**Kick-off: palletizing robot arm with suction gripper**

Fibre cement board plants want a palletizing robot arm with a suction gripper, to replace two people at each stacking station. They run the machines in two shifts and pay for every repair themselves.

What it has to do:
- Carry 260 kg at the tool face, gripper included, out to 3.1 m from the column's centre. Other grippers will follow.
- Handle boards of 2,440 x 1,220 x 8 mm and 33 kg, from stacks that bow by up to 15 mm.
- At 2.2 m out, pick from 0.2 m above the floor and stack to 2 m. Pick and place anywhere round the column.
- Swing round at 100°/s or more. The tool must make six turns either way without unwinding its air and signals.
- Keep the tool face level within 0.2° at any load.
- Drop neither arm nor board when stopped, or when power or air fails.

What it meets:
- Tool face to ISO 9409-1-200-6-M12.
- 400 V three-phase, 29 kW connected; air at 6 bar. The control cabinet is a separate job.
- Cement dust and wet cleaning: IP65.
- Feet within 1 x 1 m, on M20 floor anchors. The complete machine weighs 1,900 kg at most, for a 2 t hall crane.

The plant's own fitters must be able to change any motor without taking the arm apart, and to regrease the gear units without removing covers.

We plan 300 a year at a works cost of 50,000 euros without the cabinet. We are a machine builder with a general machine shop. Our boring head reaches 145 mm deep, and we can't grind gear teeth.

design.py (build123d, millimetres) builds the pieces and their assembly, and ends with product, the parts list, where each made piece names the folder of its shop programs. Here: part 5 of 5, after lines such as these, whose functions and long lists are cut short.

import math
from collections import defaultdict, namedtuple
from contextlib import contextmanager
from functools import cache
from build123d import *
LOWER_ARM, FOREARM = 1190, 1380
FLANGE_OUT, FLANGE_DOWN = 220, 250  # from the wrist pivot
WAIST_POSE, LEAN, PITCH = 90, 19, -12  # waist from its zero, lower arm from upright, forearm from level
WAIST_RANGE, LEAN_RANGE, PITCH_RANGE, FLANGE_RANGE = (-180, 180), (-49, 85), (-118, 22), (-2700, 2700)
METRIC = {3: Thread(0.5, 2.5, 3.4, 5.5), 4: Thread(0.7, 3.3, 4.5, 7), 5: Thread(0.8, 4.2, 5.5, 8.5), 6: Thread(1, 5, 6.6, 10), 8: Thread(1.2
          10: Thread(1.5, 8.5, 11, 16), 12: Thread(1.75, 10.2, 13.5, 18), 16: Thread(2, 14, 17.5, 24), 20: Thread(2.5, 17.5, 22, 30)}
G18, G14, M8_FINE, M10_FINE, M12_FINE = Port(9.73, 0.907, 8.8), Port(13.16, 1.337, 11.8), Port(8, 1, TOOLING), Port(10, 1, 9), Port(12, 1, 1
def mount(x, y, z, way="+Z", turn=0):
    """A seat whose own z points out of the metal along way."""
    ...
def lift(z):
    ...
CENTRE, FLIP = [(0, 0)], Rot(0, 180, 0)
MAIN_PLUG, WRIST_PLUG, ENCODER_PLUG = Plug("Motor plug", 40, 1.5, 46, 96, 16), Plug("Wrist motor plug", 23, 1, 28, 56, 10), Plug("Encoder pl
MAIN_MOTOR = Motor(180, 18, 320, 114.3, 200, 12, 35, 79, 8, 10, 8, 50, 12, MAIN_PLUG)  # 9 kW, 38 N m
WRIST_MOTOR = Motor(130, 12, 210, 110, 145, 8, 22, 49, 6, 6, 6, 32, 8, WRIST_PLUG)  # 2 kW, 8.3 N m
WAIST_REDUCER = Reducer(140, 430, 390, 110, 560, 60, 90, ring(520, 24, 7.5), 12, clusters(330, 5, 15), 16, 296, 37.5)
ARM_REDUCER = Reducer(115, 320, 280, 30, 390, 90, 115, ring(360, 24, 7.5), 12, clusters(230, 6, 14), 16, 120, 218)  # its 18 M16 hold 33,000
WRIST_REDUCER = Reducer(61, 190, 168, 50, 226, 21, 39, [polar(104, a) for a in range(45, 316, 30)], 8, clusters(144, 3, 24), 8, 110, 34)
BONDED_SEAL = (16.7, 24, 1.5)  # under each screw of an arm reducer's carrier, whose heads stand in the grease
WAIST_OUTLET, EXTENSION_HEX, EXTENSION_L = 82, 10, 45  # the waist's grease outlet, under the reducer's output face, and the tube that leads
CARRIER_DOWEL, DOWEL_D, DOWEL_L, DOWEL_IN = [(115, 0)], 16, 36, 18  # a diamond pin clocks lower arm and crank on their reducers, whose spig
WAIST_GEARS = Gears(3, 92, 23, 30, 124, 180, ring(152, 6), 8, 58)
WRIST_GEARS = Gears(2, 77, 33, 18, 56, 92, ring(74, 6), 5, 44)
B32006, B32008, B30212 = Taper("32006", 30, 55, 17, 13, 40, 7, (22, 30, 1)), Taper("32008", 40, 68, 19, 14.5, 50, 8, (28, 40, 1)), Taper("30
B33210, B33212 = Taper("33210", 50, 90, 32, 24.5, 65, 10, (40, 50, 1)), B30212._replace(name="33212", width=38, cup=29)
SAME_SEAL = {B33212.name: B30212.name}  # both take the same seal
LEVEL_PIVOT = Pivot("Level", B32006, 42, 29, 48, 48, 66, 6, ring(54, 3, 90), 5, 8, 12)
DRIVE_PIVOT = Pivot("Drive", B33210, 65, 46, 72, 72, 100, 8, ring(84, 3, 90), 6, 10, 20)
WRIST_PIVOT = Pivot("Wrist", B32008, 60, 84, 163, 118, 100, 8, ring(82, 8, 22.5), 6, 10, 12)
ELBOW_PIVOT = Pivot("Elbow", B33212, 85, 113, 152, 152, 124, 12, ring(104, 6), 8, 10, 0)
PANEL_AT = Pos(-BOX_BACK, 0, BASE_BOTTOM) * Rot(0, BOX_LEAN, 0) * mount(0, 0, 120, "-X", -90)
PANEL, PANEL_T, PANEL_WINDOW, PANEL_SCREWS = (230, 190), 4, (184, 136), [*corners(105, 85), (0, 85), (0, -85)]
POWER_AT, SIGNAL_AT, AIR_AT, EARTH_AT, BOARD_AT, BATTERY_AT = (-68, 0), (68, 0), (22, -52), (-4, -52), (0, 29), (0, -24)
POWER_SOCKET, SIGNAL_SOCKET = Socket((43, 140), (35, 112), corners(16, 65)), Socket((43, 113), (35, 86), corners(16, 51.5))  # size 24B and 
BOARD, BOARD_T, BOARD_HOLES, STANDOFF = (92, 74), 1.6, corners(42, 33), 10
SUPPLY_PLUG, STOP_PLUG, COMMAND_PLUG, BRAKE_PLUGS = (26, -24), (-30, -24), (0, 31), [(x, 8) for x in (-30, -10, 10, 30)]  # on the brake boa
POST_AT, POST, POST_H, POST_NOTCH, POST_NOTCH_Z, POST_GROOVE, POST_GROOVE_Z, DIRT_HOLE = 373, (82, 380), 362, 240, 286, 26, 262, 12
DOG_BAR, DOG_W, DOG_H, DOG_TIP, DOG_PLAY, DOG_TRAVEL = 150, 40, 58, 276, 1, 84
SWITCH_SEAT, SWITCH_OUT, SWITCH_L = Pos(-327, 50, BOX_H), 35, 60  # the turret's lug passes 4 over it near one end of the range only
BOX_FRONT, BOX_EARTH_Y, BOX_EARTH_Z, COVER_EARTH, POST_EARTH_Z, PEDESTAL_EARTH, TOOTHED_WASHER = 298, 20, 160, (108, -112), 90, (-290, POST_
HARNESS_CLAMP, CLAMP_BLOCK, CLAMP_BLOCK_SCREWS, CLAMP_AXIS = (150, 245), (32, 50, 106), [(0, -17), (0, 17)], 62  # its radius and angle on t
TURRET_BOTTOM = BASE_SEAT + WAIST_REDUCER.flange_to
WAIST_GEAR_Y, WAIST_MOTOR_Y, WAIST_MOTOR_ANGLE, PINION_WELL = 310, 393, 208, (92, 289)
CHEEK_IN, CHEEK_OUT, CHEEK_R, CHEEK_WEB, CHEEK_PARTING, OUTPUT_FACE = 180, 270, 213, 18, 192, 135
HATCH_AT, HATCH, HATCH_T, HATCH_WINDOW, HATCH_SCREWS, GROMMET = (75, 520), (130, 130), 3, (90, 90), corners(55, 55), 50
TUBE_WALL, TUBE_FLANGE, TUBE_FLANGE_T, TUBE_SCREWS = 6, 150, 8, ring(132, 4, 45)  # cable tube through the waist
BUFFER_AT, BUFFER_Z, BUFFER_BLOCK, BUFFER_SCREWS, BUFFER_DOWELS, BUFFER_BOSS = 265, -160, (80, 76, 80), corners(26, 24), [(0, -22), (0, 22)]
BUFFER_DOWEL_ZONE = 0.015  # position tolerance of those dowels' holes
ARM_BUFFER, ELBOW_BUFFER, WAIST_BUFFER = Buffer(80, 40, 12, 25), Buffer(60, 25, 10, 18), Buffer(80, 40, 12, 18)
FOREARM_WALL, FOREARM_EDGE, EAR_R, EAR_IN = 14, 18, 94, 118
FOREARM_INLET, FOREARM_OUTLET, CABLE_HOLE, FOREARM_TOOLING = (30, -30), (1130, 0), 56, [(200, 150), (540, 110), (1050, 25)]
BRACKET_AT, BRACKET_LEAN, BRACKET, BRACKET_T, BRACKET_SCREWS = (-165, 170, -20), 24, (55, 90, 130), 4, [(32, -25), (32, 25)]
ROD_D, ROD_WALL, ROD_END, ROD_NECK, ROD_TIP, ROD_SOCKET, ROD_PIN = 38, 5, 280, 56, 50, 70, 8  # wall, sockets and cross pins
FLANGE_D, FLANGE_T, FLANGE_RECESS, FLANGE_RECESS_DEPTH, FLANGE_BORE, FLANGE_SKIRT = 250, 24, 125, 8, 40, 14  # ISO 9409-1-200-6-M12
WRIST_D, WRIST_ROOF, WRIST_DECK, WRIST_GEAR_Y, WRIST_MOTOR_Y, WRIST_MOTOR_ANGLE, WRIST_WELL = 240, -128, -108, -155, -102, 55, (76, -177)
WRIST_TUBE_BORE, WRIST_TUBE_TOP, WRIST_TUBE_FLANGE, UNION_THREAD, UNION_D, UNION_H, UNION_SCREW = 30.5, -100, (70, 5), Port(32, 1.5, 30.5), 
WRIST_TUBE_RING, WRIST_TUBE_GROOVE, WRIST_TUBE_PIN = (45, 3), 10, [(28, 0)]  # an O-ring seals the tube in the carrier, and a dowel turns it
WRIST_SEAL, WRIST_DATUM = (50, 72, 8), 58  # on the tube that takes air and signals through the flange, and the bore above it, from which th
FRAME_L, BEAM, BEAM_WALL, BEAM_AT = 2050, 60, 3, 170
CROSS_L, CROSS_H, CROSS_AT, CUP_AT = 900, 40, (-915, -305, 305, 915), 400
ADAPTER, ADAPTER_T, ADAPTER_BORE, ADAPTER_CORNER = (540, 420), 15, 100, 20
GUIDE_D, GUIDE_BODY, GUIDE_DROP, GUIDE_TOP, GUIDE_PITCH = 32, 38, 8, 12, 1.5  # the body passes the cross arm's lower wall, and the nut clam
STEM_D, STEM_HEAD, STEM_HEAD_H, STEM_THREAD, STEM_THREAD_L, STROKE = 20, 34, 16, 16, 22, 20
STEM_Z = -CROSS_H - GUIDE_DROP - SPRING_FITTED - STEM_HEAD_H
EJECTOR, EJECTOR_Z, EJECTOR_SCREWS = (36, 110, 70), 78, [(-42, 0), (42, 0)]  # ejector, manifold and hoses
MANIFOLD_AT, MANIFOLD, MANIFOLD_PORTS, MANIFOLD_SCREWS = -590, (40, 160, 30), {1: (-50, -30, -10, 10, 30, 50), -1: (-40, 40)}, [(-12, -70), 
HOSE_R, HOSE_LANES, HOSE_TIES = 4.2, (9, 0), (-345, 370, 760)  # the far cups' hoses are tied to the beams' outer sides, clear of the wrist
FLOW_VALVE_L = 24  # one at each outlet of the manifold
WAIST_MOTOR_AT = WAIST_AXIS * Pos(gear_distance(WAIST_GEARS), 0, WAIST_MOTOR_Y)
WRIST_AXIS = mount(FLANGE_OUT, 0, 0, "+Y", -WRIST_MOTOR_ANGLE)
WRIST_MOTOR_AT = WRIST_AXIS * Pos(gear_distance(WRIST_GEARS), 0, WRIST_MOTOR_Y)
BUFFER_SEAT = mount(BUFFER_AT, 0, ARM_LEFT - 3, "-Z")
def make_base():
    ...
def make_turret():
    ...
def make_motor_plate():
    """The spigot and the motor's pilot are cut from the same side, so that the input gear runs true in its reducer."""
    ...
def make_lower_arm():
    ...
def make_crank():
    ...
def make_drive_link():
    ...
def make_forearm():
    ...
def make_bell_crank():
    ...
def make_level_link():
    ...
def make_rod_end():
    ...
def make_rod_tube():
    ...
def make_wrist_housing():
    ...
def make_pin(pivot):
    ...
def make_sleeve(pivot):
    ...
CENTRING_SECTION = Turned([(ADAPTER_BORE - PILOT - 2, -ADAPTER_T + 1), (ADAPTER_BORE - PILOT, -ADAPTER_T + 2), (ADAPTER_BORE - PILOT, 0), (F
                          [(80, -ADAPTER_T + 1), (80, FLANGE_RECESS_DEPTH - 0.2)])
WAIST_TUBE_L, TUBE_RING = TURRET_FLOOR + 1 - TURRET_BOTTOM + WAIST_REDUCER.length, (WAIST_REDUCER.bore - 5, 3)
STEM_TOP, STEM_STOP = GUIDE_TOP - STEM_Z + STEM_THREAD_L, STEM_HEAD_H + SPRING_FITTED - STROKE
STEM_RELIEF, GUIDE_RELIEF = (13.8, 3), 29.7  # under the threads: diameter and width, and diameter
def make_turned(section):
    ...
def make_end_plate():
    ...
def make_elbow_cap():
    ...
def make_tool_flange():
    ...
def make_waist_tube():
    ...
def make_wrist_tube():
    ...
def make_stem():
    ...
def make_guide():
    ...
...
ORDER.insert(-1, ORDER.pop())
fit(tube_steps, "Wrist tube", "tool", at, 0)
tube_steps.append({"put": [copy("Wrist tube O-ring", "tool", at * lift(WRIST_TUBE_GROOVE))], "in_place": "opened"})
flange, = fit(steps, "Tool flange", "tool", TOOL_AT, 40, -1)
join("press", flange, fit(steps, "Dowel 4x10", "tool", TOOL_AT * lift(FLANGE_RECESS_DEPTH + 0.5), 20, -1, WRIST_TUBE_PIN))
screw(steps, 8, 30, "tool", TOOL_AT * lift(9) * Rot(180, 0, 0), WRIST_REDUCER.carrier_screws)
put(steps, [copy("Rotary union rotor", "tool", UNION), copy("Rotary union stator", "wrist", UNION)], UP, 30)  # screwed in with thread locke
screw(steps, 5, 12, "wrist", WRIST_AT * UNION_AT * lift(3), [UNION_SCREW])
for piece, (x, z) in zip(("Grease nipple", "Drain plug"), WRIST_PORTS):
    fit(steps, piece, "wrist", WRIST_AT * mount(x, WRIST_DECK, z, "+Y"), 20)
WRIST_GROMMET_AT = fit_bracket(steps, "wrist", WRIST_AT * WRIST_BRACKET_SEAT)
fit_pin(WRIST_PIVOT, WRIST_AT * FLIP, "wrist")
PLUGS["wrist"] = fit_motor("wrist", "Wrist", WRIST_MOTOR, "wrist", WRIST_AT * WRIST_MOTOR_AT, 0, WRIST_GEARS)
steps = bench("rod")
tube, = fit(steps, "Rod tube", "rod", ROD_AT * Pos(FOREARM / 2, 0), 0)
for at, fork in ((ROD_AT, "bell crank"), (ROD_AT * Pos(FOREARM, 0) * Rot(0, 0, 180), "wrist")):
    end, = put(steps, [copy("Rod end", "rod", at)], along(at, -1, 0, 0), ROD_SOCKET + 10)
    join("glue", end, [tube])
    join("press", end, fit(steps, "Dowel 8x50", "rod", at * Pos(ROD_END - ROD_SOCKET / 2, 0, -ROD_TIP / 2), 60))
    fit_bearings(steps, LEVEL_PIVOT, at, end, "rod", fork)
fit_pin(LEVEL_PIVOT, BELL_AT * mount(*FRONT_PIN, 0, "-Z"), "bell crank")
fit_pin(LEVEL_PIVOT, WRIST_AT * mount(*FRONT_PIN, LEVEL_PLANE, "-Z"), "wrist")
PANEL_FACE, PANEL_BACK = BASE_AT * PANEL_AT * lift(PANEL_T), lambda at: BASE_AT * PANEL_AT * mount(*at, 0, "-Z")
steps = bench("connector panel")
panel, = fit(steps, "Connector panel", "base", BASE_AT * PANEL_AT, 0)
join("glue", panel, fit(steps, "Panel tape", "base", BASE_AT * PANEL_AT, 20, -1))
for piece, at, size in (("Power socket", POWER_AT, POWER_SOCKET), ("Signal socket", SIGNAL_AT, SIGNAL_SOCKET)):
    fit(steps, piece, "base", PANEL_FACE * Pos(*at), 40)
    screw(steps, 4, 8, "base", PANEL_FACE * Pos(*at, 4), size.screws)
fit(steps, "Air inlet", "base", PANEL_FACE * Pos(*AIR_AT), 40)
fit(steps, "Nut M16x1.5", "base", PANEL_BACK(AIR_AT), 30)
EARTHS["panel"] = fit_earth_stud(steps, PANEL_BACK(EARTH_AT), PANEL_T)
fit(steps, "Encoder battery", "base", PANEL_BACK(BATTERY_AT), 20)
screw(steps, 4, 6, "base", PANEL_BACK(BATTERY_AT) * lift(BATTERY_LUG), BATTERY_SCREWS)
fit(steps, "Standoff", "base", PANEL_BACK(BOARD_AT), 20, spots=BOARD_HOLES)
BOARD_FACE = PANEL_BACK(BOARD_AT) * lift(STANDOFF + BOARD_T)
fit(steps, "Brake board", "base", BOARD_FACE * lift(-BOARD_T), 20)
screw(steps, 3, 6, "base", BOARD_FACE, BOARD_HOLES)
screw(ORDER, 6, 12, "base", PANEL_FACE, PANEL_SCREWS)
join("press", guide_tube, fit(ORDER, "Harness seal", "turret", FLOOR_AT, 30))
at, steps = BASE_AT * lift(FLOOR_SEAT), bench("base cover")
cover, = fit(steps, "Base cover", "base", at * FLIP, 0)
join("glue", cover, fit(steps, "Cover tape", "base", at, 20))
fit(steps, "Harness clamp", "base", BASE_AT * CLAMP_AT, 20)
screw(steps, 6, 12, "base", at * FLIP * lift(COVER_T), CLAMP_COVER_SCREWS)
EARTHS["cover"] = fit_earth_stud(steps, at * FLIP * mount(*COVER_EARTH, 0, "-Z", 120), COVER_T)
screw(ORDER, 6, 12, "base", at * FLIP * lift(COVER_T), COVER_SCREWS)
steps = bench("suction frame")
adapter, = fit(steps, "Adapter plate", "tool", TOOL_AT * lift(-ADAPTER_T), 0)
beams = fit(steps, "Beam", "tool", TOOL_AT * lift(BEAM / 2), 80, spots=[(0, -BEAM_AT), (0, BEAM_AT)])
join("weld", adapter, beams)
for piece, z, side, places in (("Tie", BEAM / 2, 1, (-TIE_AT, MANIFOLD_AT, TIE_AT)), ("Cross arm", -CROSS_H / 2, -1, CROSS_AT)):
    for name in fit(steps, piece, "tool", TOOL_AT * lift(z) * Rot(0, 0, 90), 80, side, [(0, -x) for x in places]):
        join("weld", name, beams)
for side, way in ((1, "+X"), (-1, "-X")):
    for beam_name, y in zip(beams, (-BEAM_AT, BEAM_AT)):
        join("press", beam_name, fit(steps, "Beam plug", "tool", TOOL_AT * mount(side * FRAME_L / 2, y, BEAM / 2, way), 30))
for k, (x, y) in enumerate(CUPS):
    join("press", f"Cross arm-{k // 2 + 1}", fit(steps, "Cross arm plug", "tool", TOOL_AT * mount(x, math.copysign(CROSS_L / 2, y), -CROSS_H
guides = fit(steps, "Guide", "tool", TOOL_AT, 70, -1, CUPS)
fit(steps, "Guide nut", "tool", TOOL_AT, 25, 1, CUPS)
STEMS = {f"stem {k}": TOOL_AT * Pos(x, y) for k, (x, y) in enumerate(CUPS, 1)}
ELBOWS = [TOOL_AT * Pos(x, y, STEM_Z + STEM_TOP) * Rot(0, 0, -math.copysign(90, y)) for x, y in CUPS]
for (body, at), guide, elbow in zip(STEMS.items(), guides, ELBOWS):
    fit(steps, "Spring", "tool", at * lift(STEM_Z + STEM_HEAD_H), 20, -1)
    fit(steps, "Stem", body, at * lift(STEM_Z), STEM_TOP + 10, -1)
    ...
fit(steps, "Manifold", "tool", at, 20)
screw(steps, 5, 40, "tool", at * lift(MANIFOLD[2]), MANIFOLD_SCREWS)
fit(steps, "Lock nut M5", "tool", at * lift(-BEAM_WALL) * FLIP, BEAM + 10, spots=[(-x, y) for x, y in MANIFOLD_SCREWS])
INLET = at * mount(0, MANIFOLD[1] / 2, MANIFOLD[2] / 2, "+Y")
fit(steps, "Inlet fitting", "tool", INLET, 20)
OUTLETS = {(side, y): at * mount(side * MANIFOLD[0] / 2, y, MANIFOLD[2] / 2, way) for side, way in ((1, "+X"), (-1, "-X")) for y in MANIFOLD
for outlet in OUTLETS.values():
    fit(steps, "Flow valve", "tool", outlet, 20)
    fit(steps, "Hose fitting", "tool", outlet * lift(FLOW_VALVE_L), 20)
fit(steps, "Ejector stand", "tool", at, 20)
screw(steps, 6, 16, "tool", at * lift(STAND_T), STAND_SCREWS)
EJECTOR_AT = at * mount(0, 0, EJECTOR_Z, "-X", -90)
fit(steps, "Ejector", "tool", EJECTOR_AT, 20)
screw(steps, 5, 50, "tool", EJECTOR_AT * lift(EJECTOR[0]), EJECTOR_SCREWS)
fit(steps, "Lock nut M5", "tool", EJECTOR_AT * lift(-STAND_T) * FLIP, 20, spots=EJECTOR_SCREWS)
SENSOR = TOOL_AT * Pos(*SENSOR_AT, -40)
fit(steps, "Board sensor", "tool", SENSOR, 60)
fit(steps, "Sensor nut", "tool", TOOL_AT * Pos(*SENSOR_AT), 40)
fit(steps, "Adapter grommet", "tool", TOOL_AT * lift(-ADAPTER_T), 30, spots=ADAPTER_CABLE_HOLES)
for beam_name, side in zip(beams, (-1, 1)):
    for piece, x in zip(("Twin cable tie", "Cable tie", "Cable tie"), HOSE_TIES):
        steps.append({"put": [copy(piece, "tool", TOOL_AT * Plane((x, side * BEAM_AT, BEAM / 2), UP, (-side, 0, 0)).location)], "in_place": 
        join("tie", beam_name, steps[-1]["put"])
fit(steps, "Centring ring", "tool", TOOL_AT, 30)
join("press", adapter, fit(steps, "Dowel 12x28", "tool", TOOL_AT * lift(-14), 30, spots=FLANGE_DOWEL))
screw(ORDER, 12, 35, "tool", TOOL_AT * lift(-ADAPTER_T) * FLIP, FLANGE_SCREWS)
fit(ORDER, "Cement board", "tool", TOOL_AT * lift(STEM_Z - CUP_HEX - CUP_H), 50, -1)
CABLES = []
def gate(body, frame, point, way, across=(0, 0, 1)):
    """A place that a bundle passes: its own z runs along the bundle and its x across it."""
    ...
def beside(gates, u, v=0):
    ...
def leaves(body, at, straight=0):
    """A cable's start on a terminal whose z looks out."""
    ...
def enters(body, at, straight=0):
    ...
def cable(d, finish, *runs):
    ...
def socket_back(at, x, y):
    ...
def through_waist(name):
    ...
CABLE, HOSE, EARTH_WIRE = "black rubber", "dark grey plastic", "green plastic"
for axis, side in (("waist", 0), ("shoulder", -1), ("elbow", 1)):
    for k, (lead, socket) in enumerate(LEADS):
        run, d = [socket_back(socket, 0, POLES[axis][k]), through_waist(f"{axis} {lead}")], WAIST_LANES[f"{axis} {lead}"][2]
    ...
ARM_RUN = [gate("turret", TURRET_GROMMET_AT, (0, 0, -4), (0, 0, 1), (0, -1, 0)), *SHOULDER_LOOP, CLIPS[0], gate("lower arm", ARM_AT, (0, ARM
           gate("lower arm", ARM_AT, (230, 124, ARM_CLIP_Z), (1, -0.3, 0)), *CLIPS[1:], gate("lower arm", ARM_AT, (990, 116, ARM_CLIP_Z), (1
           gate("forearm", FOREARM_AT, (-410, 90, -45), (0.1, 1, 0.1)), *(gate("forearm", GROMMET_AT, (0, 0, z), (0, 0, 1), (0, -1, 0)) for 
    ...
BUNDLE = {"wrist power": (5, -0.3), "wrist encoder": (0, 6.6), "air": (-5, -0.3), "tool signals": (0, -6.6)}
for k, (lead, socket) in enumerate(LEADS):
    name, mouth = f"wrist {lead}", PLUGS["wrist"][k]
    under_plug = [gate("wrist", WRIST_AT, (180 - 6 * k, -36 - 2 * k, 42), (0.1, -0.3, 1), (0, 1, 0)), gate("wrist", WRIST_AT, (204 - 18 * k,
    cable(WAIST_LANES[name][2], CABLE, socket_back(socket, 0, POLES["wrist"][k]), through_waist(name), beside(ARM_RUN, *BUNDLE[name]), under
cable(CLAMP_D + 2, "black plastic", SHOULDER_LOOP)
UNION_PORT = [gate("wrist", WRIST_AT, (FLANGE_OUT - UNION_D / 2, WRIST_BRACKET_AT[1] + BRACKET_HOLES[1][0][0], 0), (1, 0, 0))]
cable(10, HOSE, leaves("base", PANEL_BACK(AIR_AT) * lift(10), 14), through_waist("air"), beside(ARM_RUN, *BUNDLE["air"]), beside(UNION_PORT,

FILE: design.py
cable(6, CABLE, socket_back(SIGNAL_AT, 0, -36), through_waist("tool signals"), beside(ARM_RUN, *BUNDLE["tool signals"]), beside(UNION_PORT, *BUNDLE["tool signals"]))

# In the connector box: 24 V, stop circuit and brake commands to the board, its outputs to the power socket's brake poles, battery, waist switch and earth.
for plug, socket, pole in ((SUPPLY_PLUG, SIGNAL_AT, 18), (STOP_PLUG, SIGNAL_AT, 26), (COMMAND_PLUG, SIGNAL_AT, 34), *((plug, POWER_AT, 50 - 6 * k) for k, plug in enumerate(BRAKE_PLUGS))):
    x, y = BOARD_AT[0] - plug[0], BOARD_AT[1] + plug[1]
    turn = gate("base", BASE_AT * PANEL_AT, ((socket[0] + x) / 2, (pole + y) / 2, -62), (x - socket[0], y - pole, 0))
    cable(4, CABLE, socket_back(socket, 0, pole), [turn], enters("base", BOARD_FACE * Pos(*plug, 1)))
cable(3, CABLE, leaves("base", PANEL_BACK(BATTERY_AT) * lift(BATTERY[2])), [gate("base", BASE_AT * PANEL_AT, (28, -16, -52), (1, 0.2, 0))], enters(*socket_back(SIGNAL_AT, -11, -8)[0]))
cable(4, EARTH_WIRE, leaves("base", EARTHS["panel"], 6), [gate("base", BASE_AT * PANEL_AT, (x, EARTH_AT[1], z), way, (0, 1, 0)) for x, z, way in ((-42, -22, (0, 0, -1)), (-55, -35, (-1, 0, 0)))], enters(*socket_back(POWER_AT, 0, -52)[0]))
cable(4, EARTH_WIRE, leaves("base", EARTHS["box in"], 6), enters(*socket_back(POWER_AT, -11, 50)[0]))
cable(5, CABLE, leaves("base", SWITCH_AT * lift(SWITCH_L + 8), 8), enters(*socket_back(SIGNAL_AT, 11, 36)[0]))
# From the base the earth goes on to the cover, with slack to lower it, and outside to the pedestal.
COVER_WIRE = [((-335, -85, 120), (-0.3, 0, -1)), ((-372, -30, 34), (0, 1, 0)), ((-335, 60, 31), (1, 0, 0)), ((-280, 10, 33), (0.6, -1, 0.1)), ((-200, -36, 40), (1, -0.5, 0))]
cable(4, EARTH_WIRE, leaves("base", EARTHS["box out"], 6), [gate("base", BASE_AT, point, way, (1, 1, 1)) for point, way in COVER_WIRE], enters("base", EARTHS["cover"], 6))
cable(4, EARTH_WIRE, leaves("base", EARTHS["post"], 10), enters("base", EARTHS["pedestal"], 10))


# On the suction frame: air and signals from the rotary union, vacuum from the ejector through the manifold to each cup.
def on_frame(*gates):
    return [gate("tool", TOOL_AT, point, way, (0.3, 0.5, 0.8)) for point, way in gates]


def down_wrist(side, x, y):
    """Down the wrist's tube, under the adapter plate and up through one of its holes."""
    hole = side * ADAPTER_CABLE_HOLES[1][0]
    return on_frame(((x, y, FLANGE_DOWN + WRIST_TUBE_TOP + 6), (0, 0, -1)), ((x, y, -8), (0, 0, -1)), ((hole / 2, y, -62), (side, 0, 0)), ((hole, y, -4), (0, 0, 1)))


EJECTOR_PORTS = [EJECTOR_AT * mount(side * (EJECTOR[1] / 2 - 16), -16, EJECTOR[0] / 2, way) for side, way in ((1, "+X"), (-1, "-X"))]
cable(10, HOSE, down_wrist(-1, -3, -4), on_frame(((-180, -66, 74), (-0.2, -1, 0.1)), ((-236, -126, 72), (-1, 0, -0.1))), enters("tool", EJECTOR_PORTS[0], 20))
cable(5, CABLE, down_wrist(-1, -1, 7), on_frame(((-215, 7, 90), (-0.6, 0, 1)), ((-262, 7, 146), (-1, 0, 0))), enters("tool", EJECTOR_AT * mount(0, EJECTOR[2] / 2, 26, "+Y")))
cable(5, CABLE, down_wrist(1, 7, 0), on_frame(((198, 0, 66), (1, 0, 0))), enters("tool", SENSOR * lift(68), 8))
cable(10, HOSE, leaves("tool", EJECTOR_PORTS[1], 20), on_frame(((-345, 135, 82), (-1, 0.4, 0.1)), ((-530, 160, 84), (-1, 0, 0))), enters("tool", INLET * lift(5), 18))
for body, elbow, (x, y) in zip(STEMS, ELBOWS, CUPS):
    side, k = math.copysign(1, y), CROSS_AT.index(x)
    port, lane = (-1, side * 40) if k == 0 else (1, side * (70 - 20 * k)), BEAM / 2 + HOSE_LANES[k % 2]
    way = [((MANIFOLD_AT + (-130 if k == 0 else 100 + 20 * k), side * BEAM_AT, BEAM + 10), (-0.5 if k == 0 else 0.3, side, 0))]
    if k > 1:
        way += [((at, side * (BEAM_AT + BEAM / 2 + HOSE_R), lane), (1, 0, 0)) for at in (HOSE_TIES if k == 3 else (HOSE_TIES[0], x - 150))]
        way.insert(1, ((HOSE_TIES[0] - 54 + 8 * k, side * (BEAM_AT + 70 - 8 * k), lane + 12), (1, -0.2 * side, -0.4)))
    cable(8, HOSE, leaves("tool", OUTLETS[port] * lift(FLOW_VALVE_L + 5), 18), on_frame(*way), enters(body, elbow * mount(8, 0, 14.5, "+X"), 18))

if __name__ == "__main__":
    def copies(piece, shape):
        return [at * shape for at in PLACES[piece]]

    def screws(d, length):
        return copies(f"Screw M{d}x{length}", make_screw(d, length))

    def case_o_ring(unit):
        mean, _, _, cord = o_ring_seat(unit)
        return make_o_ring(mean - cord, cord)

    assembly = Compound(children=[
        *copies("Pedestal top", make_pedestal_top()),  # Pedestal top
        *copies("Foot", make_foot()),  # Foot
        *copies("Leg", make_leg()),  # Leg
        *copies("Rail", make_rail()),  # Rail
        *copies("Base", make_base()),  # Base
        *copies("Stop dog", make_stop_dog()),  # Stop dog
        *copies("Stop lid", make_stop_lid()),  # Stop lid
        *copies("Connector panel", make_panel()),  # Connector panel
        *copies("Brake board", make_brake_board()),  # Brake board
        *copies("Turret", make_turret()),  # Turret
        *copies("Hatch", make_hatch()),  # Hatch
        *copies("Waist tube", make_waist_tube()),  # Waist tube
        *copies("Waist centre gear", make_wheel(WAIST_GEARS)),  # Waist centre gear
        *copies("Waist pinion", make_pinion(WAIST_GEARS, MAIN_MOTOR)),  # Waist pinion
        *copies("Waist pinion washer", make_turned(washer_section(MAIN_MOTOR))),  # Waist pinion washer
        *copies("Motor plate", make_motor_plate()),  # Motor plate
        *copies("Lower arm", make_lower_arm()),  # Lower arm
        *copies("Buffer block", make_buffer_block()),  # Buffer block
        *copies("Crank", make_crank()),  # Crank
        *copies("Drive link", make_drive_link()),  # Drive link
        *copies("Forearm", make_forearm()),  # Forearm
        *copies("Harness bracket", make_harness_bracket()),  # Harness bracket
        *copies("Bell crank", make_bell_crank()),  # Bell crank
        *copies("Elbow end plate", make_end_plate()),  # Elbow end plate
        *copies("Elbow cap", make_elbow_cap()),  # Elbow cap
        *copies("Level link", make_level_link()),  # Level link
        *copies("Rod end", make_rod_end()),  # Rod end
        *copies("Rod tube", make_rod_tube()),  # Rod tube
        *copies("Level pin", make_pin(LEVEL_PIVOT)),  # Level pin
        *copies("Level sleeve", make_sleeve(LEVEL_PIVOT)),  # Level sleeve
        *copies("Drive pin", make_pin(DRIVE_PIVOT)),  # Drive pin
        *copies("Drive sleeve", make_sleeve(DRIVE_PIVOT)),  # Drive sleeve
        *copies("Wrist pin", make_pin(WRIST_PIVOT)),  # Wrist pin
        *copies("Wrist sleeve", make_sleeve(WRIST_PIVOT)),  # Wrist sleeve
        *copies("Elbow pin", make_pin(ELBOW_PIVOT)),  # Elbow pin
        *copies("Elbow sleeve", make_sleeve(ELBOW_PIVOT)),  # Elbow sleeve
        *copies("Wrist housing", make_wrist_housing()),  # Wrist housing
        *copies("Wrist centre gear", make_wheel(WRIST_GEARS)),  # Wrist centre gear
        *copies("Wrist pinion", make_pinion(WRIST_GEARS, WRIST_MOTOR)),  # Wrist pinion
        *copies("Wrist pinion washer", make_turned(washer_section(WRIST_MOTOR))),  # Wrist pinion washer
        *copies("Wrist tube", make_wrist_tube()),  # Wrist tube
        *copies("Tool flange", make_tool_flange()),  # Tool flange
        *copies("Centring ring", make_turned(CENTRING_SECTION)),  # Centring ring
        *copies("Adapter plate", make_adapter()),  # Adapter plate
        *copies("Beam", make_beam()),  # Beam
        *copies("Tie", make_tie()),  # Tie
        *copies("Cross arm", make_cross_arm()),  # Cross arm
        *copies("Guide", make_guide()),  # Guide
        *copies("Stem", make_stem()),  # Stem
        *copies("Spring", make_spring()),  # Spring
        *copies("Manifold", make_manifold()),  # Manifold
        *copies("Ejector stand", make_ejector_stand()),  # Ejector stand
        *copies("Waist reducer case", make_reducer_case(WAIST_REDUCER)),  # Waist reducer case
        *copies("Waist reducer carrier", make_reducer_carrier(WAIST_REDUCER)),  # Waist reducer carrier
        *copies("Waist reducer input", make_reducer_input(WAIST_REDUCER)),  # Waist reducer input
        *copies("Waist reducer bearing", make_reducer_bearing(WAIST_REDUCER)),  # Waist reducer bearing
        *copies("Waist reducer disc", make_reducer_disc(WAIST_REDUCER)),  # Waist reducer disc
        *copies("Waist reducer eccentric", make_reducer_eccentric(WAIST_REDUCER)),  # Waist reducer eccentric
        *copies("Waist O-ring", case_o_ring(WAIST_REDUCER)),  # Waist O-ring
        *copies("Arm reducer case", make_reducer_case(ARM_REDUCER)),  # Arm reducer case
        *copies("Arm reducer carrier", make_reducer_carrier(ARM_REDUCER)),  # Arm reducer carrier
        *copies("Arm reducer input", make_reducer_input(ARM_REDUCER)),  # Arm reducer input
        *copies("Arm reducer bearing", make_reducer_bearing(ARM_REDUCER)),  # Arm reducer bearing
        *copies("Arm reducer disc", make_reducer_disc(ARM_REDUCER)),  # Arm reducer disc
        *copies("Arm reducer eccentric", make_reducer_eccentric(ARM_REDUCER)),  # Arm reducer eccentric
        *copies("Arm O-ring", case_o_ring(ARM_REDUCER)),  # Arm O-ring
        *copies("Wrist reducer case", make_reducer_case(WRIST_REDUCER)),  # Wrist reducer case
        *copies("Wrist reducer carrier", make_reducer_carrier(WRIST_REDUCER)),  # Wrist reducer carrier
        *copies("Wrist reducer input", make_reducer_input(WRIST_REDUCER)),  # Wrist reducer input
        *copies("Wrist reducer bearing", make_reducer_bearing(WRIST_REDUCER)),  # Wrist reducer bearing
        *copies("Wrist reducer disc", make_reducer_disc(WRIST_REDUCER)),  # Wrist reducer disc
        *copies("Wrist reducer eccentric", make_reducer_eccentric(WRIST_REDUCER)),  # Wrist reducer eccentric
        *copies("Wrist O-ring", case_o_ring(WRIST_REDUCER)),  # Wrist O-ring
        *copies("Main motor frame", make_motor_frame(MAIN_MOTOR)),  # Main motor frame
        *copies("Main motor stator", make_motor_stator(MAIN_MOTOR)),  # Main motor stator
        *copies("Main motor rotor", make_motor_rotor(MAIN_MOTOR)),  # Main motor rotor
        *copies("Main motor key", make_motor_key(MAIN_MOTOR)),  # Main motor key
        *copies("Main motor bearing", make_motor_bearing(MAIN_MOTOR)),  # Main motor bearing
        *copies("Main motor brake", make_motor_brake(MAIN_MOTOR)),  # Main motor brake
        *copies("Main motor encoder", make_motor_encoder(MAIN_MOTOR)),  # Main motor encoder
        *copies("Main motor O-ring", make_o_ring(MAIN_MOTOR.pilot + 2.8, 2)),  # Main motor O-ring
        *copies("Wrist motor frame", make_motor_frame(WRIST_MOTOR)),  # Wrist motor frame
        *copies("Wrist motor stator", make_motor_stator(WRIST_MOTOR)),  # Wrist motor stator
        *copies("Wrist motor rotor", make_motor_rotor(WRIST_MOTOR)),  # Wrist motor rotor
        *copies("Wrist motor key", make_motor_key(WRIST_MOTOR)),  # Wrist motor key
        *copies("Wrist motor bearing", make_motor_bearing(WRIST_MOTOR)),  # Wrist motor bearing
        *copies("Wrist motor brake", make_motor_brake(WRIST_MOTOR)),  # Wrist motor brake
        *copies("Wrist motor encoder", make_motor_encoder(WRIST_MOTOR)),  # Wrist motor encoder
        *copies("Wrist motor O-ring", make_o_ring(WRIST_MOTOR.pilot + 2.8, 2)),  # Wrist motor O-ring
        *copies("Cup 32006", make_cup(B32006)),  # Cup 32006
        *copies("Cone 32006", make_cone(B32006)),  # Cone 32006
        *copies("Shim 32006", make_shim(B32006)),  # Shim 32006
        *copies("Seal 32006", make_seal(B32006.seal, B32006.outer, B32006.seal_width)),  # Seal 32006
        *copies("Cup 32008", make_cup(B32008)),  # Cup 32008
        *copies("Cone 32008", make_cone(B32008)),  # Cone 32008
        *copies("Shim 32008", make_shim(B32008)),  # Shim 32008
        *copies("Seal 32008", make_seal(B32008.seal, B32008.outer, B32008.seal_width)),  # Seal 32008
        *copies("Cup 33210", make_cup(B33210)),  # Cup 33210
        *copies("Cone 33210", make_cone(B33210)),  # Cone 33210
        *copies("Shim 33210", make_shim(B33210)),  # Shim 33210
        *copies("Seal 33210", make_seal(B33210.seal, B33210.outer, B33210.seal_width)),  # Seal 33210
        *copies("Cup 33212", make_cup(B33212)),  # Cup 33212
        *copies("Cone 33212", make_cone(B33212)),  # Cone 33212
        *copies("Cup 30212", make_cup(B30212)),  # Cup 30212
        *copies("Cone 30212", make_cone(B30212)),  # Cone 30212
        *copies("Shim 30212", make_shim(B30212)),  # Shim 30212
        *copies("Seal 30212", make_seal(B30212.seal, B30212.outer, B30212.seal_width)),  # Seal 30212

        *copies("Crank bearing inner ring", make_crank_ring(False)),  # Crank bearing inner ring
        *copies("Crank bearing outer ring", make_crank_ring(True)),  # Crank bearing outer ring
        *copies("Tube seal", make_seal(*WRIST_SEAL)),  # Tube seal
        *copies("Tube O-ring", make_o_ring(*TUBE_RING)),  # Tube O-ring
        *copies("Motor plug", make_motor_plug(MAIN_PLUG)),  # Motor plug
        *copies("Wrist motor plug", make_motor_plug(WRIST_PLUG)),  # Wrist motor plug
        *copies("Encoder plug", make_motor_plug(ENCODER_PLUG)),  # Encoder plug
        *copies("Power socket", make_socket(POWER_SOCKET)),  # Power socket
        *copies("Signal socket", make_socket(SIGNAL_SOCKET)),  # Signal socket
        *copies("Air inlet", make_bulkhead()),  # Air inlet
        *copies("Encoder battery", make_battery()),  # Encoder battery
        *copies("Standoff", make_standoff()),  # Standoff
        *copies("Waist switch", make_sensor(12, SWITCH_L)),  # Waist switch
        *copies("Board sensor", make_sensor(18, 60)),  # Board sensor
        *copies("Rotary union rotor", make_union_rotor()),  # Rotary union rotor
        *copies("Rotary union stator", make_union_stator()),  # Rotary union stator
        *copies("Ejector", make_ejector()),  # Ejector
        *copies("Cup fitting", make_cup_fitting()),  # Cup fitting
        *copies("Suction cup", make_suction_cup()),  # Suction cup
        *copies("Hose elbow", make_elbow_fitting(G18)),  # Hose elbow
        *copies("Hose fitting", make_straight_fitting(G18, 8)),  # Hose fitting
        *copies("Flow valve", make_flow_valve()),  # Flow valve
        *copies("Inlet fitting", make_straight_fitting(G14, 10)),  # Inlet fitting
        *copies("Guide nut", make_nut(GUIDE_D, 41, 7)),  # Guide nut
        *copies("Grease nipple", make_grease_nipple(M8_FINE)),  # Grease nipple
        *copies("Pin nipple", make_grease_nipple(M10_FINE)),  # Pin nipple
        *copies("Drain plug", make_drain_plug()),  # Drain plug
        *copies("Grease extension", make_grease_extension()),  # Grease extension
        *copies("Bonded seal", make_washer(*BONDED_SEAL)),  # Bonded seal
        *copies("Toothed washer", make_washer(*TOOTHED_WASHER)),  # Toothed washer
        *copies("Arm buffer", make_buffer(ARM_BUFFER)),  # Arm buffer
        *copies("Elbow buffer", make_buffer(ELBOW_BUFFER)),  # Elbow buffer
        *copies("Waist buffer", make_buffer(WAIST_BUFFER)),  # Waist buffer
        *copies("Hatch grommet", make_grommet(HATCH_T)),  # Hatch grommet
        *copies("Forearm grommet", make_grommet(FOREARM_WALL + 2, CABLE_HOLE, grips=True)),  # Forearm grommet
        *copies("Dowel 16x36", make_dowel(DOWEL_D, DOWEL_L)),  # Dowel 16x36
        *copies("Diamond pin 16x36", make_diamond_pin(DOWEL_D, DOWEL_L)),  # Diamond pin 16x36
        *copies("Dowel 4x10", make_dowel(4, 10)),  # Dowel 4x10
        *copies("Base cover", make_base_cover()),  # Base cover
        *copies("Cover tape", make_cover_tape()),  # Cover tape
        *copies("Panel tape", make_panel_tape()),  # Panel tape
        *copies("Harness seal", make_harness_seal()),  # Harness seal
        *copies("Harness clamp", make_harness_clamp()),  # Harness clamp
        *copies("Cable tie", make_cable_tie(1)),  # Cable tie
        *copies("Twin cable tie", make_cable_tie(2)),  # Twin cable tie
        *copies("Adapter grommet", make_grommet(ADAPTER_T)),  # Adapter grommet
        *copies("Lock nut M16x1.5", make_lock_nut(16, 24, 14.8, 19.6)),  # Lock nut M16x1.5
        *copies("Serrated nut", make_serrated_nut()),  # Serrated nut
        *copies("Earth terminal", make_ring_terminal_terminal()),  # Earth terminal
        *copies("Terminal sleeve", make_ring_terminal_sleeve()),  # Terminal sleeve
        *copies("Switch nut", make_nut(12, 17, 4)),  # Switch nut
        *copies("Sensor nut", make_nut(18, 24, 4)),  # Sensor nut
        *copies("Wrist tube O-ring", make_o_ring(*WRIST_TUBE_RING)),  # Wrist tube O-ring
        *copies("Bracket grommet", make_grommet(BRACKET_T, grips=True)),  # Bracket grommet
        *copies("Harness clip", make_clamp_band()),  # Harness clip
        *copies("Clip liner", make_clamp_liner()),  # Clip liner
        *copies("Dowel 4x12", make_dowel(4, 12)),  # Dowel 4x12
        *copies("Beam plug", make_tube_plug(BEAM, BEAM)),  # Beam plug
        *copies("Cross arm plug", make_tube_plug(BEAM, CROSS_H)),  # Cross arm plug
        *copies("Cement board", make_sheet()),  # Cement board
        *copies("Dowel 12x32", make_dowel(12, 32)),  # Dowel 12x32
        *copies("Diamond pin", make_diamond_pin(12, 32)),  # Diamond pin
        *copies("Dowel 12x28", make_dowel(12, 28)),  # Dowel 12x28
        *copies("Dowel 8x50", make_dowel(ROD_PIN, ROD_TIP)),  # Dowel 8x50
        *copies("Washer M20", make_washer(21, 37, 3)),  # Washer M20
        *copies("Lock nut M5", make_lock_nut(5, 8, 4.7, 6.2)),  # Lock nut M5
        *copies("Lock nut M6", make_lock_nut(6, 10, 5.2, 7)),  # Lock nut M6
        *copies("Nut M16x1.5", make_nut(16, 24, 8)),  # Nut M16x1.5
        *screws(3, 6),  # Screw M3x6
        *screws(4, 6),  # Screw M4x6
        *screws(4, 8),  # Screw M4x8
        *screws(5, 12),  # Screw M5x12
        *screws(5, 16),  # Screw M5x16
        *screws(5, 25),  # Screw M5x25
        *screws(5, 40),  # Screw M5x40
        *screws(5, 50),  # Screw M5x50
        *screws(6, 12),  # Screw M6x12
        *screws(6, 16),  # Screw M6x16
        *screws(6, 20),  # Screw M6x20
        *screws(8, 16),  # Screw M8x16
        *screws(8, 20),  # Screw M8x20
        *screws(8, 25),  # Screw M8x25
        *screws(8, 30),  # Screw M8x30
        *screws(8, 35),  # Screw M8x35
        *screws(8, 40),  # Screw M8x40
        *screws(10, 25),  # Screw M10x25
        *screws(10, 35),  # Screw M10x35
        *screws(10, 40),  # Screw M10x40
        *screws(12, 30),  # Screw M12x30
        *screws(12, 35),  # Screw M12x35
        *screws(12, 50),  # Screw M12x50
        *screws(12, 65),  # Screw M12x65
        *screws(12, 70),  # Screw M12x70
        *screws(12, 90),  # Screw M12x90
        *screws(16, 120),  # Screw M16x120
        *screws(16, 140),  # Screw M16x140
        *screws(20, 90),  # Screw M20x90
    ])

    RED, MOTOR_RED, PALE = "#d8182f paint", "#c2152b paint", "#c6d6da paint"
    IRON, ALLOY, STEEL, CRMO, GEAR_STEEL = "ductile iron", "aluminium A356", "mild steel S235", "alloy steel 42CrMo4", "case-hardening steel 16MnCr5"

    def made(material, finish, *names, **more):
        return {name: {"folder": name.lower().replace(" ", "_"), "material": material, "finish": finish, **more} for name in names}

    def bought(name, finish, material, grams, *threads, **more):
        return {"bought": name, "finish": finish, "material": material, "grams": grams, **({"threads": list(threads)} if threads else {}), **more}

    def thread(size, z0, z1, male=False, at=Pos()):
        d, pitch = size[:2] if isinstance(size, tuple) else (size, METRIC[size].pitch)
        return {"male": male, "d": d, "pitch": pitch, "from": spot(at, z=z0), "to": spot(at, z=z1)}

    def tapped(size, z0, z1, spots):
        return [thread(size, z0, z1, at=Pos(x, y)) for x, y in spots]

    def reducer_pieces(name, unit, title, grams, carrier_threads=(), input_threads=()):
        outlet = [thread(M8_FINE, 0, -10, at=grease_outlet(unit))]
        parts = {"case": (RED if name != "Wrist" else "blackened steel", outlet), "carrier": ("ground steel", carrier_threads), "input": ("ground steel", input_threads),
                 "bearing": ("ground steel", ()), "disc": ("ground steel", ()), "eccentric": ("ground steel", ())}
        return {f"{name} reducer {part}": bought(title, finish, "alloy steel", g, *threads) for (part, (finish, threads)), g in zip(parts.items(), grams)}

    def motor_pieces(name, motor, title, grams):
        parts = {"frame": (MOTOR_RED, "aluminium", [thread((plug.d, plug.pitch), -8, 0, True, at) for plug, at in motor_sockets(motor)]), "stator": ("copper", "electrical steel and copper", []),
                 "rotor": ("steel", "steel and magnets", [thread(motor.end_screw, -motor.shaft_length, 2.2 * motor.end_screw - motor.shaft_length)]), "key": ("steel", "steel C45", []),
                 "bearing": ("ground steel", "bearing steel 100Cr6", []), "brake": ("blackened steel", "steel", []), "encoder": ("black plastic", "aluminium", [])}
        return {f"{name} motor {part}": bought(title, finish, material, g, *threads) for (part, (finish, material, threads)), g in zip(parts.items(), grams)}

    def bearing_pieces(b, cup, cone, seal=0, shim=0):
        title = f"taper roller bearing {b.name}, {b.bore} x {b.outer} x {b.width}"
        rings = {f"Cup {b.name}": bought(f"cup of {title}", "ground steel", "bearing steel 100Cr6", cup), f"Cone {b.name}": bought(f"cone of {title}", "ground steel", "bearing steel 100Cr6", cone)}
        return rings if b.name in SAME_SEAL else {**rings, f"Seal {b.name}": bought(f"rotary shaft seal {b.seal} x {b.outer} x {b.seal_width}, type A, nbr", "black rubber", "rubber NBR", seal),
                                                  f"Shim {b.name}": bought("shim ring {} x {} x {}, steel, DIN 988".format(*b.shim), "steel", "steel strip, cold rolled", shim)}

    def plug_piece(plug, title, grams):
        return {plug.piece: bought(f"keyed circular cable plug M{plug.d}, {title}", "nickel", "brass", grams, thread((plug.d, plug.pitch), -7, 0))}

    def buffer(size, rating, grams):
        return bought(f"polyurethane stop buffer {size.d} x {size.height}, stud M{size.stud}, {rating}", "black rubber", "rubber", grams, thread(size.stud, -size.stud_length, 0, True))

    def o_ring(bore_d, cord):
        return {"bought": f"ORING {bore_d:g}x{cord:g}", "material": "rubber NBR", "finish": "black rubber"}

    def hinge(name, on, moves, at, axis=ACROSS, **more):
        return {"name": name, "type": "hinge", "on": on, "moves": moves, "at": spot(at), "axis": axis, **more}

    def drive(joint, motor, number, rated, peak, speed):
        return {"joint": joint, "by": [f"{motor} motor stator-{number}", f"{motor} motor rotor-{number}"], "rated": rated, "peak": peak, "speed": speed, "brake": True}

    UNION_NAME, CUP_NAME = "rotary union with slip ring, 1 air passage 10 bar, 8 circuits 24 V 2 A", "vacuum suction cup 125 mm, flat, silicone, G1/4 male, 415 N"
    CLIP_NAME, CRANK_BEARING_NAME = "rubber-lined loop clamp for a 21 mm bundle, long legs, M6", "sealed spherical roller bearing 23022-2RS, 110 x 170 x 45"
    waist_input, wrist_input = input_sleeve(WAIST_REDUCER)[2][1], input_sleeve(WRIST_REDUCER)[2][1]

    product = {
        "name": "Four-axis palletizing robot with suction frame",
        "yearly": 300,
        "pieces": {
            **made(STEEL, PALE, "Pedestal top", "Foot", "Leg", "Rail"),
            # The iron is EN-GJS-500-7. The foundry brings the A356 to T6 before it is machined
            **made(IRON, RED, "Base", "Turret", "Motor plate", "Lower arm", "Crank", "Drive link", "Level link"),
            **made(ALLOY, RED, "Forearm", "Bell crank", "Rod end", "Wrist housing"),
            **made("aluminium 6061-T6", RED, "Elbow cap"),
            **made("structural steel S355", RED, "Rod tube"),
            **made("steel C45", RED, "Buffer block"),
            **made(CRMO, RED, "Level pin", "Drive pin", "Wrist pin", "Elbow pin", "Level sleeve", "Drive sleeve", "Wrist sleeve"),
            **made(CRMO, "blackened steel", "Elbow sleeve", "Tool flange", "Stop dog"),
            **made("steel C45", "blackened steel", "Elbow end plate", "Waist pinion washer", "Wrist pinion washer", "Wrist tube", "Centring ring"),
            **made(GEAR_STEEL, "ground steel", "Waist centre gear", "Waist pinion", "Wrist centre gear", "Wrist pinion"),
            **made("aluminium 6061-T6", "aluminium", "Waist tube", "Manifold"),
            **made(STEEL, RED, "Connector panel", "Base cover", "Stop lid", "Hatch", "Harness bracket", "Adapter plate", "Beam", "Tie", "Cross arm"),
            **made(STEEL, "zinc steel", "Ejector stand"),
            **made("brass C360", "nickel", "Guide", threads=[thread((GUIDE_D, GUIDE_PITCH), 0, GUIDE_TOP, True)]),
            **made("stainless steel 303", "stainless steel", "Stem", threads=[thread((STEM_THREAD, 1.5), STEM_TOP - STEM_THREAD_L + STEM_RELIEF[1], STEM_TOP, True)]),
            **made("stainless steel 304", "stainless steel", "Spring"),
            **made("FR4", "green", "Brake board"),
            **reducer_pieces("Waist", WAIST_REDUCER, "hollow cycloidal reducer 37.5:1, 4900 N m, with main bearings and seal", (40000, 52000, 6000, 3000, 9500, 1200),
                             tapped(6, WAIST_REDUCER.length, WAIST_REDUCER.length - 14, TUBE_SCREWS), tapped(WAIST_GEARS.screw, waist_input, waist_input + 16, WAIST_GEARS.screws)),
            **reducer_pieces("Arm", ARM_REDUCER, "cycloidal reducer 218:1, 7000 N m, with main bearings and seal", (22000, 27000, 1400, 1700, 6000, 900)),
            **reducer_pieces("Wrist", WRIST_REDUCER, "hollow cycloidal reducer 34:1, 490 N m, with main bearings and seal", (4400, 5000, 700, 350, 1000, 120),
                             tapped(8, 0, 17, WRIST_REDUCER.carrier_screws), tapped(WRIST_GEARS.screw, wrist_input, wrist_input - 12, WRIST_GEARS.screws)),
            **motor_pieces("Main", MAIN_MOTOR, "AC servo motor 400 V 9 kW, 38 N m at 27 A, 95 N m peak, 4500 rpm at most, with 24 V 90 N m brake and absolute encoder", (7000, 14500, 8200, 30, 400, 3400, 300)),
            **motor_pieces("Wrist", WRIST_MOTOR, "AC servo motor 400 V 2 kW, 8.3 N m at 6 A, 21 N m peak, 4500 rpm at most, with 24 V 12 N m brake and absolute encoder", (2300, 4000, 2300, 10, 150, 1100, 250)),
            **bearing_pieces(B32006, 60, 110, 15, 2.5), **bearing_pieces(B32008, 89, 181, 28, 5), **bearing_pieces(B30212, 300, 580, 90, 16),
            **bearing_pieces(B33210, 290, 570, 62, 5.5), **bearing_pieces(B33212, 430, 1120),
            "Crank bearing inner ring": bought(CRANK_BEARING_NAME, "ground steel", "bearing steel 100Cr6", 2500),
            "Crank bearing outer ring": bought(CRANK_BEARING_NAME, "ground steel", "bearing steel 100Cr6", 1250),
            "Tube seal": bought("rotary shaft seal 50 x 72 x 8, type A, nbr", "black rubber", "rubber NBR", 37),
            **{f"{name} O-ring": o_ring(o_ring_seat(unit)[0] - o_ring_seat(unit)[3], o_ring_seat(unit)[3]) for name, unit in (("Waist", WAIST_REDUCER), ("Arm", ARM_REDUCER), ("Wrist", WRIST_REDUCER))},
            "Main motor O-ring": o_ring(MAIN_MOTOR.pilot + 2.8, 2), "Wrist motor O-ring": o_ring(WRIST_MOTOR.pilot + 2.8, 2), "Tube O-ring": o_ring(*TUBE_RING), "Wrist tube O-ring": o_ring(*WRIST_TUBE_RING),
            **plug_piece(MAIN_PLUG, "630 V 70 A, 3 poles, earth and brake pair", 480), **plug_piece(WRIST_PLUG, "630 V 30 A, 3 poles, earth and brake pair", 130), **plug_piece(ENCODER_PLUG, "12 poles, 60 V 3 A", 60),
            "Power socket": bought("keyed heavy-duty panel socket 24B with gasket, 9 poles 690 V 70 A, 12 poles 16 A and earth, IP65", "grey paint", "aluminium", 520),
            "Signal socket": bought("keyed heavy-duty panel socket 16B with gasket, 72 poles, 250 V 10 A, IP65", "grey paint", "aluminium", 350),
            "Air inlet": bought("push-in bulkhead fitting M16x1.5, 10 mm tube, 10 bar", "nickel", "brass", 40, thread((16, 1.5), -22, 0, True)),
            "Encoder battery": bought("lithium encoder back-up battery 3.6 V 2.1 Ah, size 2/3 A, in its holder, with fuse and blocking diode as protection", "black plastic", "ABS", 30),
            "Standoff": bought("hexagon standoff M3 x 10, male and female", "nickel", "brass", 2, thread(3, -PANEL_T, 0, True), thread(3, STANDOFF, STANDOFF - 7)),
            "Waist switch": bought("inductive proximity switch M12x1, 24 V, 8 mm", "nickel", "brass", 35, thread(M12_FINE, 0, SWITCH_L, True)),
            "Board sensor": bought("ultrasonic sensor M18x1, 24 V, 300 mm", "nickel", "brass", 60, thread((18, 1), 0, 60, True)),
            "Rotary union rotor": bought(UNION_NAME, "stainless steel", "stainless steel", 350, thread(UNION_THREAD, -14, 0, True)),
            "Rotary union stator": bought(UNION_NAME, MOTOR_RED, "aluminium", 650),
            "Ejector": bought("compact vacuum ejector 24 V 4 W, 190 L/min, with normally open supply valve, non-return valve, blow-off valve, filter, silencer, and switches for vacuum and supply pressure", "light grey plastic", "PA6-GF30", 560),
            "Cup fitting": bought(CUP_NAME, "nickel", "brass", 26, thread(G14, 0, 9.5, True)),
            "Suction cup": bought(CUP_NAME, "white", "silicone", 85, flexible=True),
            "Hose elbow": bought("push-in elbow G1/8, 8 mm tube, swivelling, 10 bar", "nickel", "brass", 14, thread(G18, 0, -6, True)),
            "Hose fitting": bought("push-in pneumatic fitting G1/8, 8 mm tube, straight, 10 bar", "nickel", "brass", 17, thread(G18, 0, -6, True)),
            "Flow valve": bought("vacuum check valve G1/8, male and female, which shuts on an open cup", "aluminium", "aluminium", 11, thread(G18, 0, -6, True), thread(G18, FLOW_VALVE_L, FLOW_VALVE_L - 8)),
            "Inlet fitting": bought("push-in pneumatic fitting G1/4, 10 mm tube, straight, 10 bar", "nickel", "brass", 24, thread(G14, 0, -6, True)),
            "Guide nut": bought("hex lock nut M32x1.5, 41 across flats, 7 high", "nickel", "brass", 38, thread((GUIDE_D, GUIDE_PITCH), 0, 7)),
            "Grease nipple": bought("grease nipple M8x1, DIN 71412 A, straight", "zinc steel", "zinc steel", 4.4, thread(M8_FINE, -5.5, 0, True)),
            "Pin nipple": bought("grease nipple M10x1, DIN 71412 A, straight", "zinc steel", "zinc steel", 6.3, thread(M10_FINE, -5.5, 0, True)),
            # Each reducer's lies beyond its discs from the nipple, and is taken out to let the old grease go while new is pumped in. The others vent and drain the gear rooms.
            "Drain plug": bought("taper screw plug DIN906 M8x1, steel, hexagon socket 4", "zinc steel", "zinc steel", 2.6, thread(M8_FINE, -8, 0, True)),
            "Grease extension": bought("grease port extension M8x1, male and female, hexagon 10, 45 long", "zinc steel", "zinc steel", 23, thread(M8_FINE, -7, 0, True), thread(M8_FINE, EXTENSION_L, EXTENSION_L - 10)),
            "Bonded seal": bought("bonded seal M16, 16.7 x 24 x 1.5, nitrile, self-centring, with a hardened ring for class 12.9 screws", "zinc steel", "hardened steel", 2),
            "Toothed washer": bought("toothed lock washer M6, 6.4 x 11 x 0.7, DIN 6798 A", "zinc steel", "spring steel", 0.3),
            "Arm buffer": buffer(ARM_BUFFER, "140 kN, 1200 J", 420), "Elbow buffer": buffer(ELBOW_BUFFER, "80 kN, 420 J", 170), "Waist buffer": buffer(WAIST_BUFFER, "140 kN, 1200 J", 415),
            "Hatch grommet": bought("rubber grommet for a 50 mm hole in 3 mm sheet", "black rubber", "rubber EPDM", 9, flexible=True),
            "Bracket grommet": bought("slit cable-gripping rubber grommet for a 21 mm bundle, for a 50 mm hole in 4 mm sheet", "black rubber", "rubber EPDM", 24, flexible=True),
            "Forearm grommet": bought("slit cable-gripping rubber grommet for a 21 mm bundle, for a 56 mm hole in a wall to 16 mm", "black rubber", "rubber EPDM", 58, flexible=True),
            "Adapter grommet": bought("rubber grommet for a 50 mm hole in a 15 mm plate", "black rubber", "rubber EPDM", 17, flexible=True),
            "Cover tape": bought("self-adhesive closed-cell EPDM foam sealing tape 9 x 3", "black foam", "foam", 5), "Panel tape": bought("self-adhesive closed-cell EPDM foam sealing tape 10 x 5", "black foam", "foam", 5),
            "Harness seal": bought("slit multi-cable sealing insert, EPDM, 98 mm, for 10 cables, IP65", "black rubber", "rubber EPDM", 190),
            "Harness clamp": bought("split strain-relief clamp block for 10 cables, with two M6 inserts", "black plastic", "PA6-GF30", 170, *tapped(6, 0, 11, CLAMP_BLOCK_SCREWS)),
            **{name: bought("cable tie 4.8 x 300, nylon, 220 N", "black plastic", "PA66", 1.8, flexible=True) for name in ("Cable tie", "Twin cable tie")},
            "Harness clip": bought(CLIP_NAME, "zinc steel", "zinc steel", 16.6), "Clip liner": bought(CLIP_NAME, "black rubber", "rubber", 4.1, flexible=True),
            "Beam plug": bought("tube end plug for tube 60 x 60 x 2-3", "#a81426 plastic", "polyethylene", 19),
            "Cross arm plug": bought("tube end plug for tube 60 x 40 x 2-3", "#a81426 plastic", "polyethylene", 14),
            "Cement board": bought("fibre cement board 2440 x 1220 x 8", "#bdb9bc paint", "fibre cement", 33000, prop=True),
            **{f"Dowel {size}": {"bought": f"ISO2338 {size}"} for size in ("16x36", "12x32", "12x28", "8x50", "4x12", "4x10")},
            "Diamond pin": bought("hardened and ground diamond dowel pin 12 x 32, with a press-in shank", "ground steel", "hardened steel", 23),
            "Diamond pin 16x36": bought("hardened and ground diamond dowel pin 16 x 36, with a press-in shank", "ground steel", "hardened steel", 45),
            "Washer M20": {"bought": "ISO7089 M20"}, "Nut M16x1.5": {"bought": "ISO4035 M16x1.5"}, **{f"Lock nut {size}": {"bought": f"ISO10511 {size}"} for size in ("M5", "M6", "M16x1.5")},
            "Serrated nut": bought("serrated flange nut M6, class 8, zinc plated, DIN 6923", "zinc steel", "steel, class 8", 3.8, thread(6, 0, 6)),
            "Earth terminal": bought("crimp ring terminal M6, yellow, 4-6 mm2", "tin", "copper, tinned", 1.87), "Terminal sleeve": bought("crimp ring terminal M6, yellow, 4-6 mm2", "yellow plastic", "pvc", 0.19),
            "Switch nut": bought("thin panel nut M12x1, hexagon 17, 4 thick, brass", "nickel", "brass", 4.7, thread(M12_FINE, 0, 4)),
            "Sensor nut": bought("thin panel nut M18x1, hexagon 24, 4 thick, brass", "nickel", "brass", 8.7, thread((18, 1), 0, 4)),
            # Class 12.9, tightened as 8.8 in aluminium and sheet, with thread locker; in the panel, thread sealant. Neither is drawn
            **{name: {"bought": f"ISO4762 M{d}x{length}"} for name, (d, length) in SCREWS.items()},
        },
        # Both dowels of the buffer block take its shear, so both are round; each pair of holes is reamed in one set-up and gauged.
        "tolerances": {piece: {"features": [{"at": spot(seat, x, y, -DOWEL_IN / 2), "d": DOWEL_D, "size": "H7", "position": BUFFER_DOWEL_ZONE} for x, y in BUFFER_DOWELS]}
                       for piece, seat in (("Lower arm", BUFFER_SEAT), ("Buffer block", FLIP))},

        "bodies": dict(BODIES),
        # Seals, dowels and tube plugs are drawn as fitted, without their oversize; the 110 cups also sit in retaining compound
        "joins": JOINS,
        "joints": [
            hinge("waist", "base", "turret", BASE_AT * lift(TURRET_BOTTOM), UP, range=[a - WAIST_POSE for a in WAIST_RANGE]),
            # The controller keeps the arms 20 to 160 degrees apart, where the drive loop can't fold, and keeps the tool clear of the robot.
            hinge("shoulder", "turret", "lower arm", ARM_AT * lift(-OUTPUT_FACE), range=[a - LEAN for a in LEAN_RANGE], after={"elbow": PITCH + 23, "flange": 90}),
            hinge("elbow", "turret", "crank", CRANK_AT * lift(OUTPUT_FACE), range=[PITCH - a for a in PITCH_RANGE[::-1]], after={"shoulder": 48 - LEAN, "flange": 90}),
            hinge("forearm pivot", "lower arm", "forearm", FOREARM_AT),
            hinge("crank pin", "crank", "drive link", DRIVE_AT),
            hinge("anchor pin", "turret", "level link", LEVEL_AT),
            hinge("bell crank pivot", "forearm", "bell crank", BELL_AT),
            hinge("rod pin", "bell crank", "rod", ROD_AT),
            hinge("wrist pivot", "forearm", "wrist", WRIST_AT),
            hinge("flange", "wrist", "tool", TOOL_AT * lift(FLANGE_T), UP, range=list(FLANGE_RANGE)),
            hinge("waist gear", "turret", "waist gear", BASE_AT * lift(WAIST_GEAR_Y), UP),
            hinge("waist rotor", "turret", "waist rotor", TURRET_AT * WAIST_MOTOR_AT, UP),
            hinge("shoulder rotor", "turret", "shoulder rotor", ARM_AT * lift(-CHEEK_OUT)),
            hinge("elbow rotor", "turret", "elbow rotor", ARM_AT * lift(CHEEK_OUT)),
            hinge("wrist gear", "wrist", "wrist gear", WRIST_AT * WRIST_AXIS * lift(WRIST_GEAR_Y), UP),
            hinge("wrist rotor", "wrist", "wrist rotor", WRIST_AT * WRIST_MOTOR_AT, UP),
            {"name": "stop dog", "type": "slide", "on": "base", "moves": "stop dog", "at": spot(DOG_AT, POST_GROOVE / 2, 0, DOG_H), "axis": along(BASE_AT, 0, 1, 0), "range": [-DOG_TRAVEL, DOG_TRAVEL]},
            *({"name": body, "type": "slide", "on": "tool", "moves": body, "at": spot(at, z=-CROSS_H / 2), "axis": UP, "range": [0, STROKE]} for body, at in STEMS.items()),
        ],
        "stops": [*({"joint": body, "at": end, "between": [name, guide]} for body, guide in zip(STEMS, guides) for end, name in zip((STROKE, 0), BODIES[body])),
                  *({"joint": "stop dog", "at": end, "between": [dog, "Base-1"]} for end in (-DOG_TRAVEL, DOG_TRAVEL))],
        "springs": [{"copy": f"Spring-{k}", "from": [body, spot(at, z=STEM_Z + STEM_HEAD_H)], "to": ["tool", spot(at, z=-CROSS_H - GUIDE_DROP)]} for k, (body, at) in enumerate(STEMS.items(), 1)],
        "loops": [
            {"between": ["drive link", "forearm"], "at": spot(DRIVE_AT, LOWER_ARM), "axis": ACROSS},
            {"between": ["level link", "bell crank"], "at": spot(LEVEL_AT, LOWER_ARM), "axis": ACROSS},
            {"between": ["rod", "wrist"], "at": spot(ROD_AT, FOREARM), "axis": ACROSS},
        ],
        "couples": [
            {"follows": "waist gear", "drive": "waist", "ratio": -WAIST_REDUCER.ratio, "between": ["Waist reducer input-1", "Waist reducer carrier-1"], "unit": True},
            {"follows": "waist rotor", "drive": "waist gear", "ratio": -WAIST_GEARS.wheel / WAIST_GEARS.pinion, "between": ["Waist pinion-1", "Waist centre gear-1"]},
            {"follows": "shoulder rotor", "drive": "shoulder", "ratio": ARM_REDUCER.ratio, "between": ["Arm reducer input-1", "Arm reducer carrier-1"], "unit": True},
            {"follows": "elbow rotor", "drive": "elbow", "ratio": ARM_REDUCER.ratio, "between": ["Arm reducer input-2", "Arm reducer carrier-2"], "unit": True},
            {"follows": "wrist gear", "drive": "flange", "ratio": WRIST_REDUCER.ratio, "between": ["Wrist reducer input-1", "Wrist reducer carrier-1"], "unit": True},
            {"follows": "wrist rotor", "drive": "wrist gear", "ratio": -WRIST_GEARS.wheel / WRIST_GEARS.pinion, "between": ["Wrist pinion-1", "Wrist centre gear-1"]},
        ],
        # Motor torque x ratio x 0.85, or the reducer's rating where that is less; peak is 2.5 x. The parallelogram gives each arm drive only its own link as a lever:
        # with 260 kg at the flange the shoulder holds 6,100 N m at most and the elbow 4,400, which leaves 11,000 and 13,000 N m for speeding up.
        # The motors are wound for 1.4 N m/A, 85 V at 1,000 rpm: the elbow's 4,000 rpm take 340 V of the 400. They bear 38 N m on average, and more while the arm moves.
        "drives": [drive("waist", "Main", 1, 4800, 12000, 120), drive("shoulder", "Main", 2, 7000, 17500, 90), drive("elbow", "Main", 3, 7000, 17500, 110), drive("flange", "Wrist", 1, 490, 1200, 260)],
        # The flange's rating, which includes the suction frame's 70 kg.
        "tools": [{"on": flange, "at": spot(TOOL_AT), "payload_kg": 260}],
        # Supply, from the controller's cabinet, which is left out with its drivers, contactors and the stop button that cuts them:
        # - motor rail, 400 V three-phase from four servo drivers, 27 A rated and 68 A peak to each main motor, 6 and 15 A to the wrist's: power socket, then one screened cable a motor
        #   (4 x 6 mm2 to an M40 plug; at the wrist 4 x 1.5 mm2 to an M23 plug; each with a brake pair); its earth core goes to the motor's frame.
        # - protective earth, 6 mm2: from the power socket's two earth screws to the panel's stud and to the base, and from the base to its cover and to the pedestal; one wire a screw.
        # - brake rail, 24 V 4 A: signal socket to the brake board, which feeds the brake pairs at the power socket (1 A each, 0.6 A at the wrist). It cuts each coil on both sides:
        #   the plus by a force-guided relay that the stop circuit holds in, the minus by the axis's own switch. The controller reads both back, so that one fault is seen and can't free a brake.
        #   A suppressor across each coil takes its current away against 30 V, in a few hundredths of a second.
        # - encoder rail, 5 V 1 A with serial data: signal socket, one cable an encoder to its M17 plug; the 3.6 V battery keeps their counts while the supply is off.
        # - sensor rail, 24 V 2 A: signal socket to the waist switch, and through the arm and the slip ring to the ejector's valves, its switches and the board sensor.
        # - air, 6 bar: panel inlet, through the arm and the rotary union to the ejector; its vacuum goes through the manifold and a check valve each to the eight cups.
        #   If the air fails, the non-return valve keeps the vacuum until it leaks away through the porous board, and the pressure switch has the board set down.
        #   The air receiver that must feed the ejector meanwhile is still missing, and so are its valve and the switch ahead of it.
        "cables": CABLES,
        "order": ORDER,
        "show": [
            {"move": {"shoulder": 14, "elbow": 16}, "seconds": 1},
            {"move": {"shoulder": -6, "elbow": -4}, "seconds": 1},
            {"move": {"waist": -95, "flange": 95, "shoulder": -4, "elbow": 6}, "seconds": 1.4},
            {"move": {"shoulder": 22, "elbow": 30}, "seconds": 0.9},
            {"move": {"waist": -185, "flange": 185, "shoulder": 0, "elbow": 4}, "seconds": 1.4},
            {"move": {"waist": 0, "flange": 0, "shoulder": 0, "elbow": 0}, "seconds": 2},
        ],
        # Each foot is held by four M20 floor anchors. They and the cell's fence, which guards the moving links, belong to the site and are left out
        "stands": False,
        "mounted": feet,
        "spec": {"grams": 1608000, "volts": 400, "watts": 29000, "ip": 65, "mates": [[flange, "PCD 200"]],
                 "flows": [{"of": "air", "bar": -0.8, "in": spot(STEMS["stem 1"], z=STEM_Z - 14), "out": spot(ELBOWS[0], 3, 0, 14.5), "bore": 5}]},  # one of eight cups alike
    }
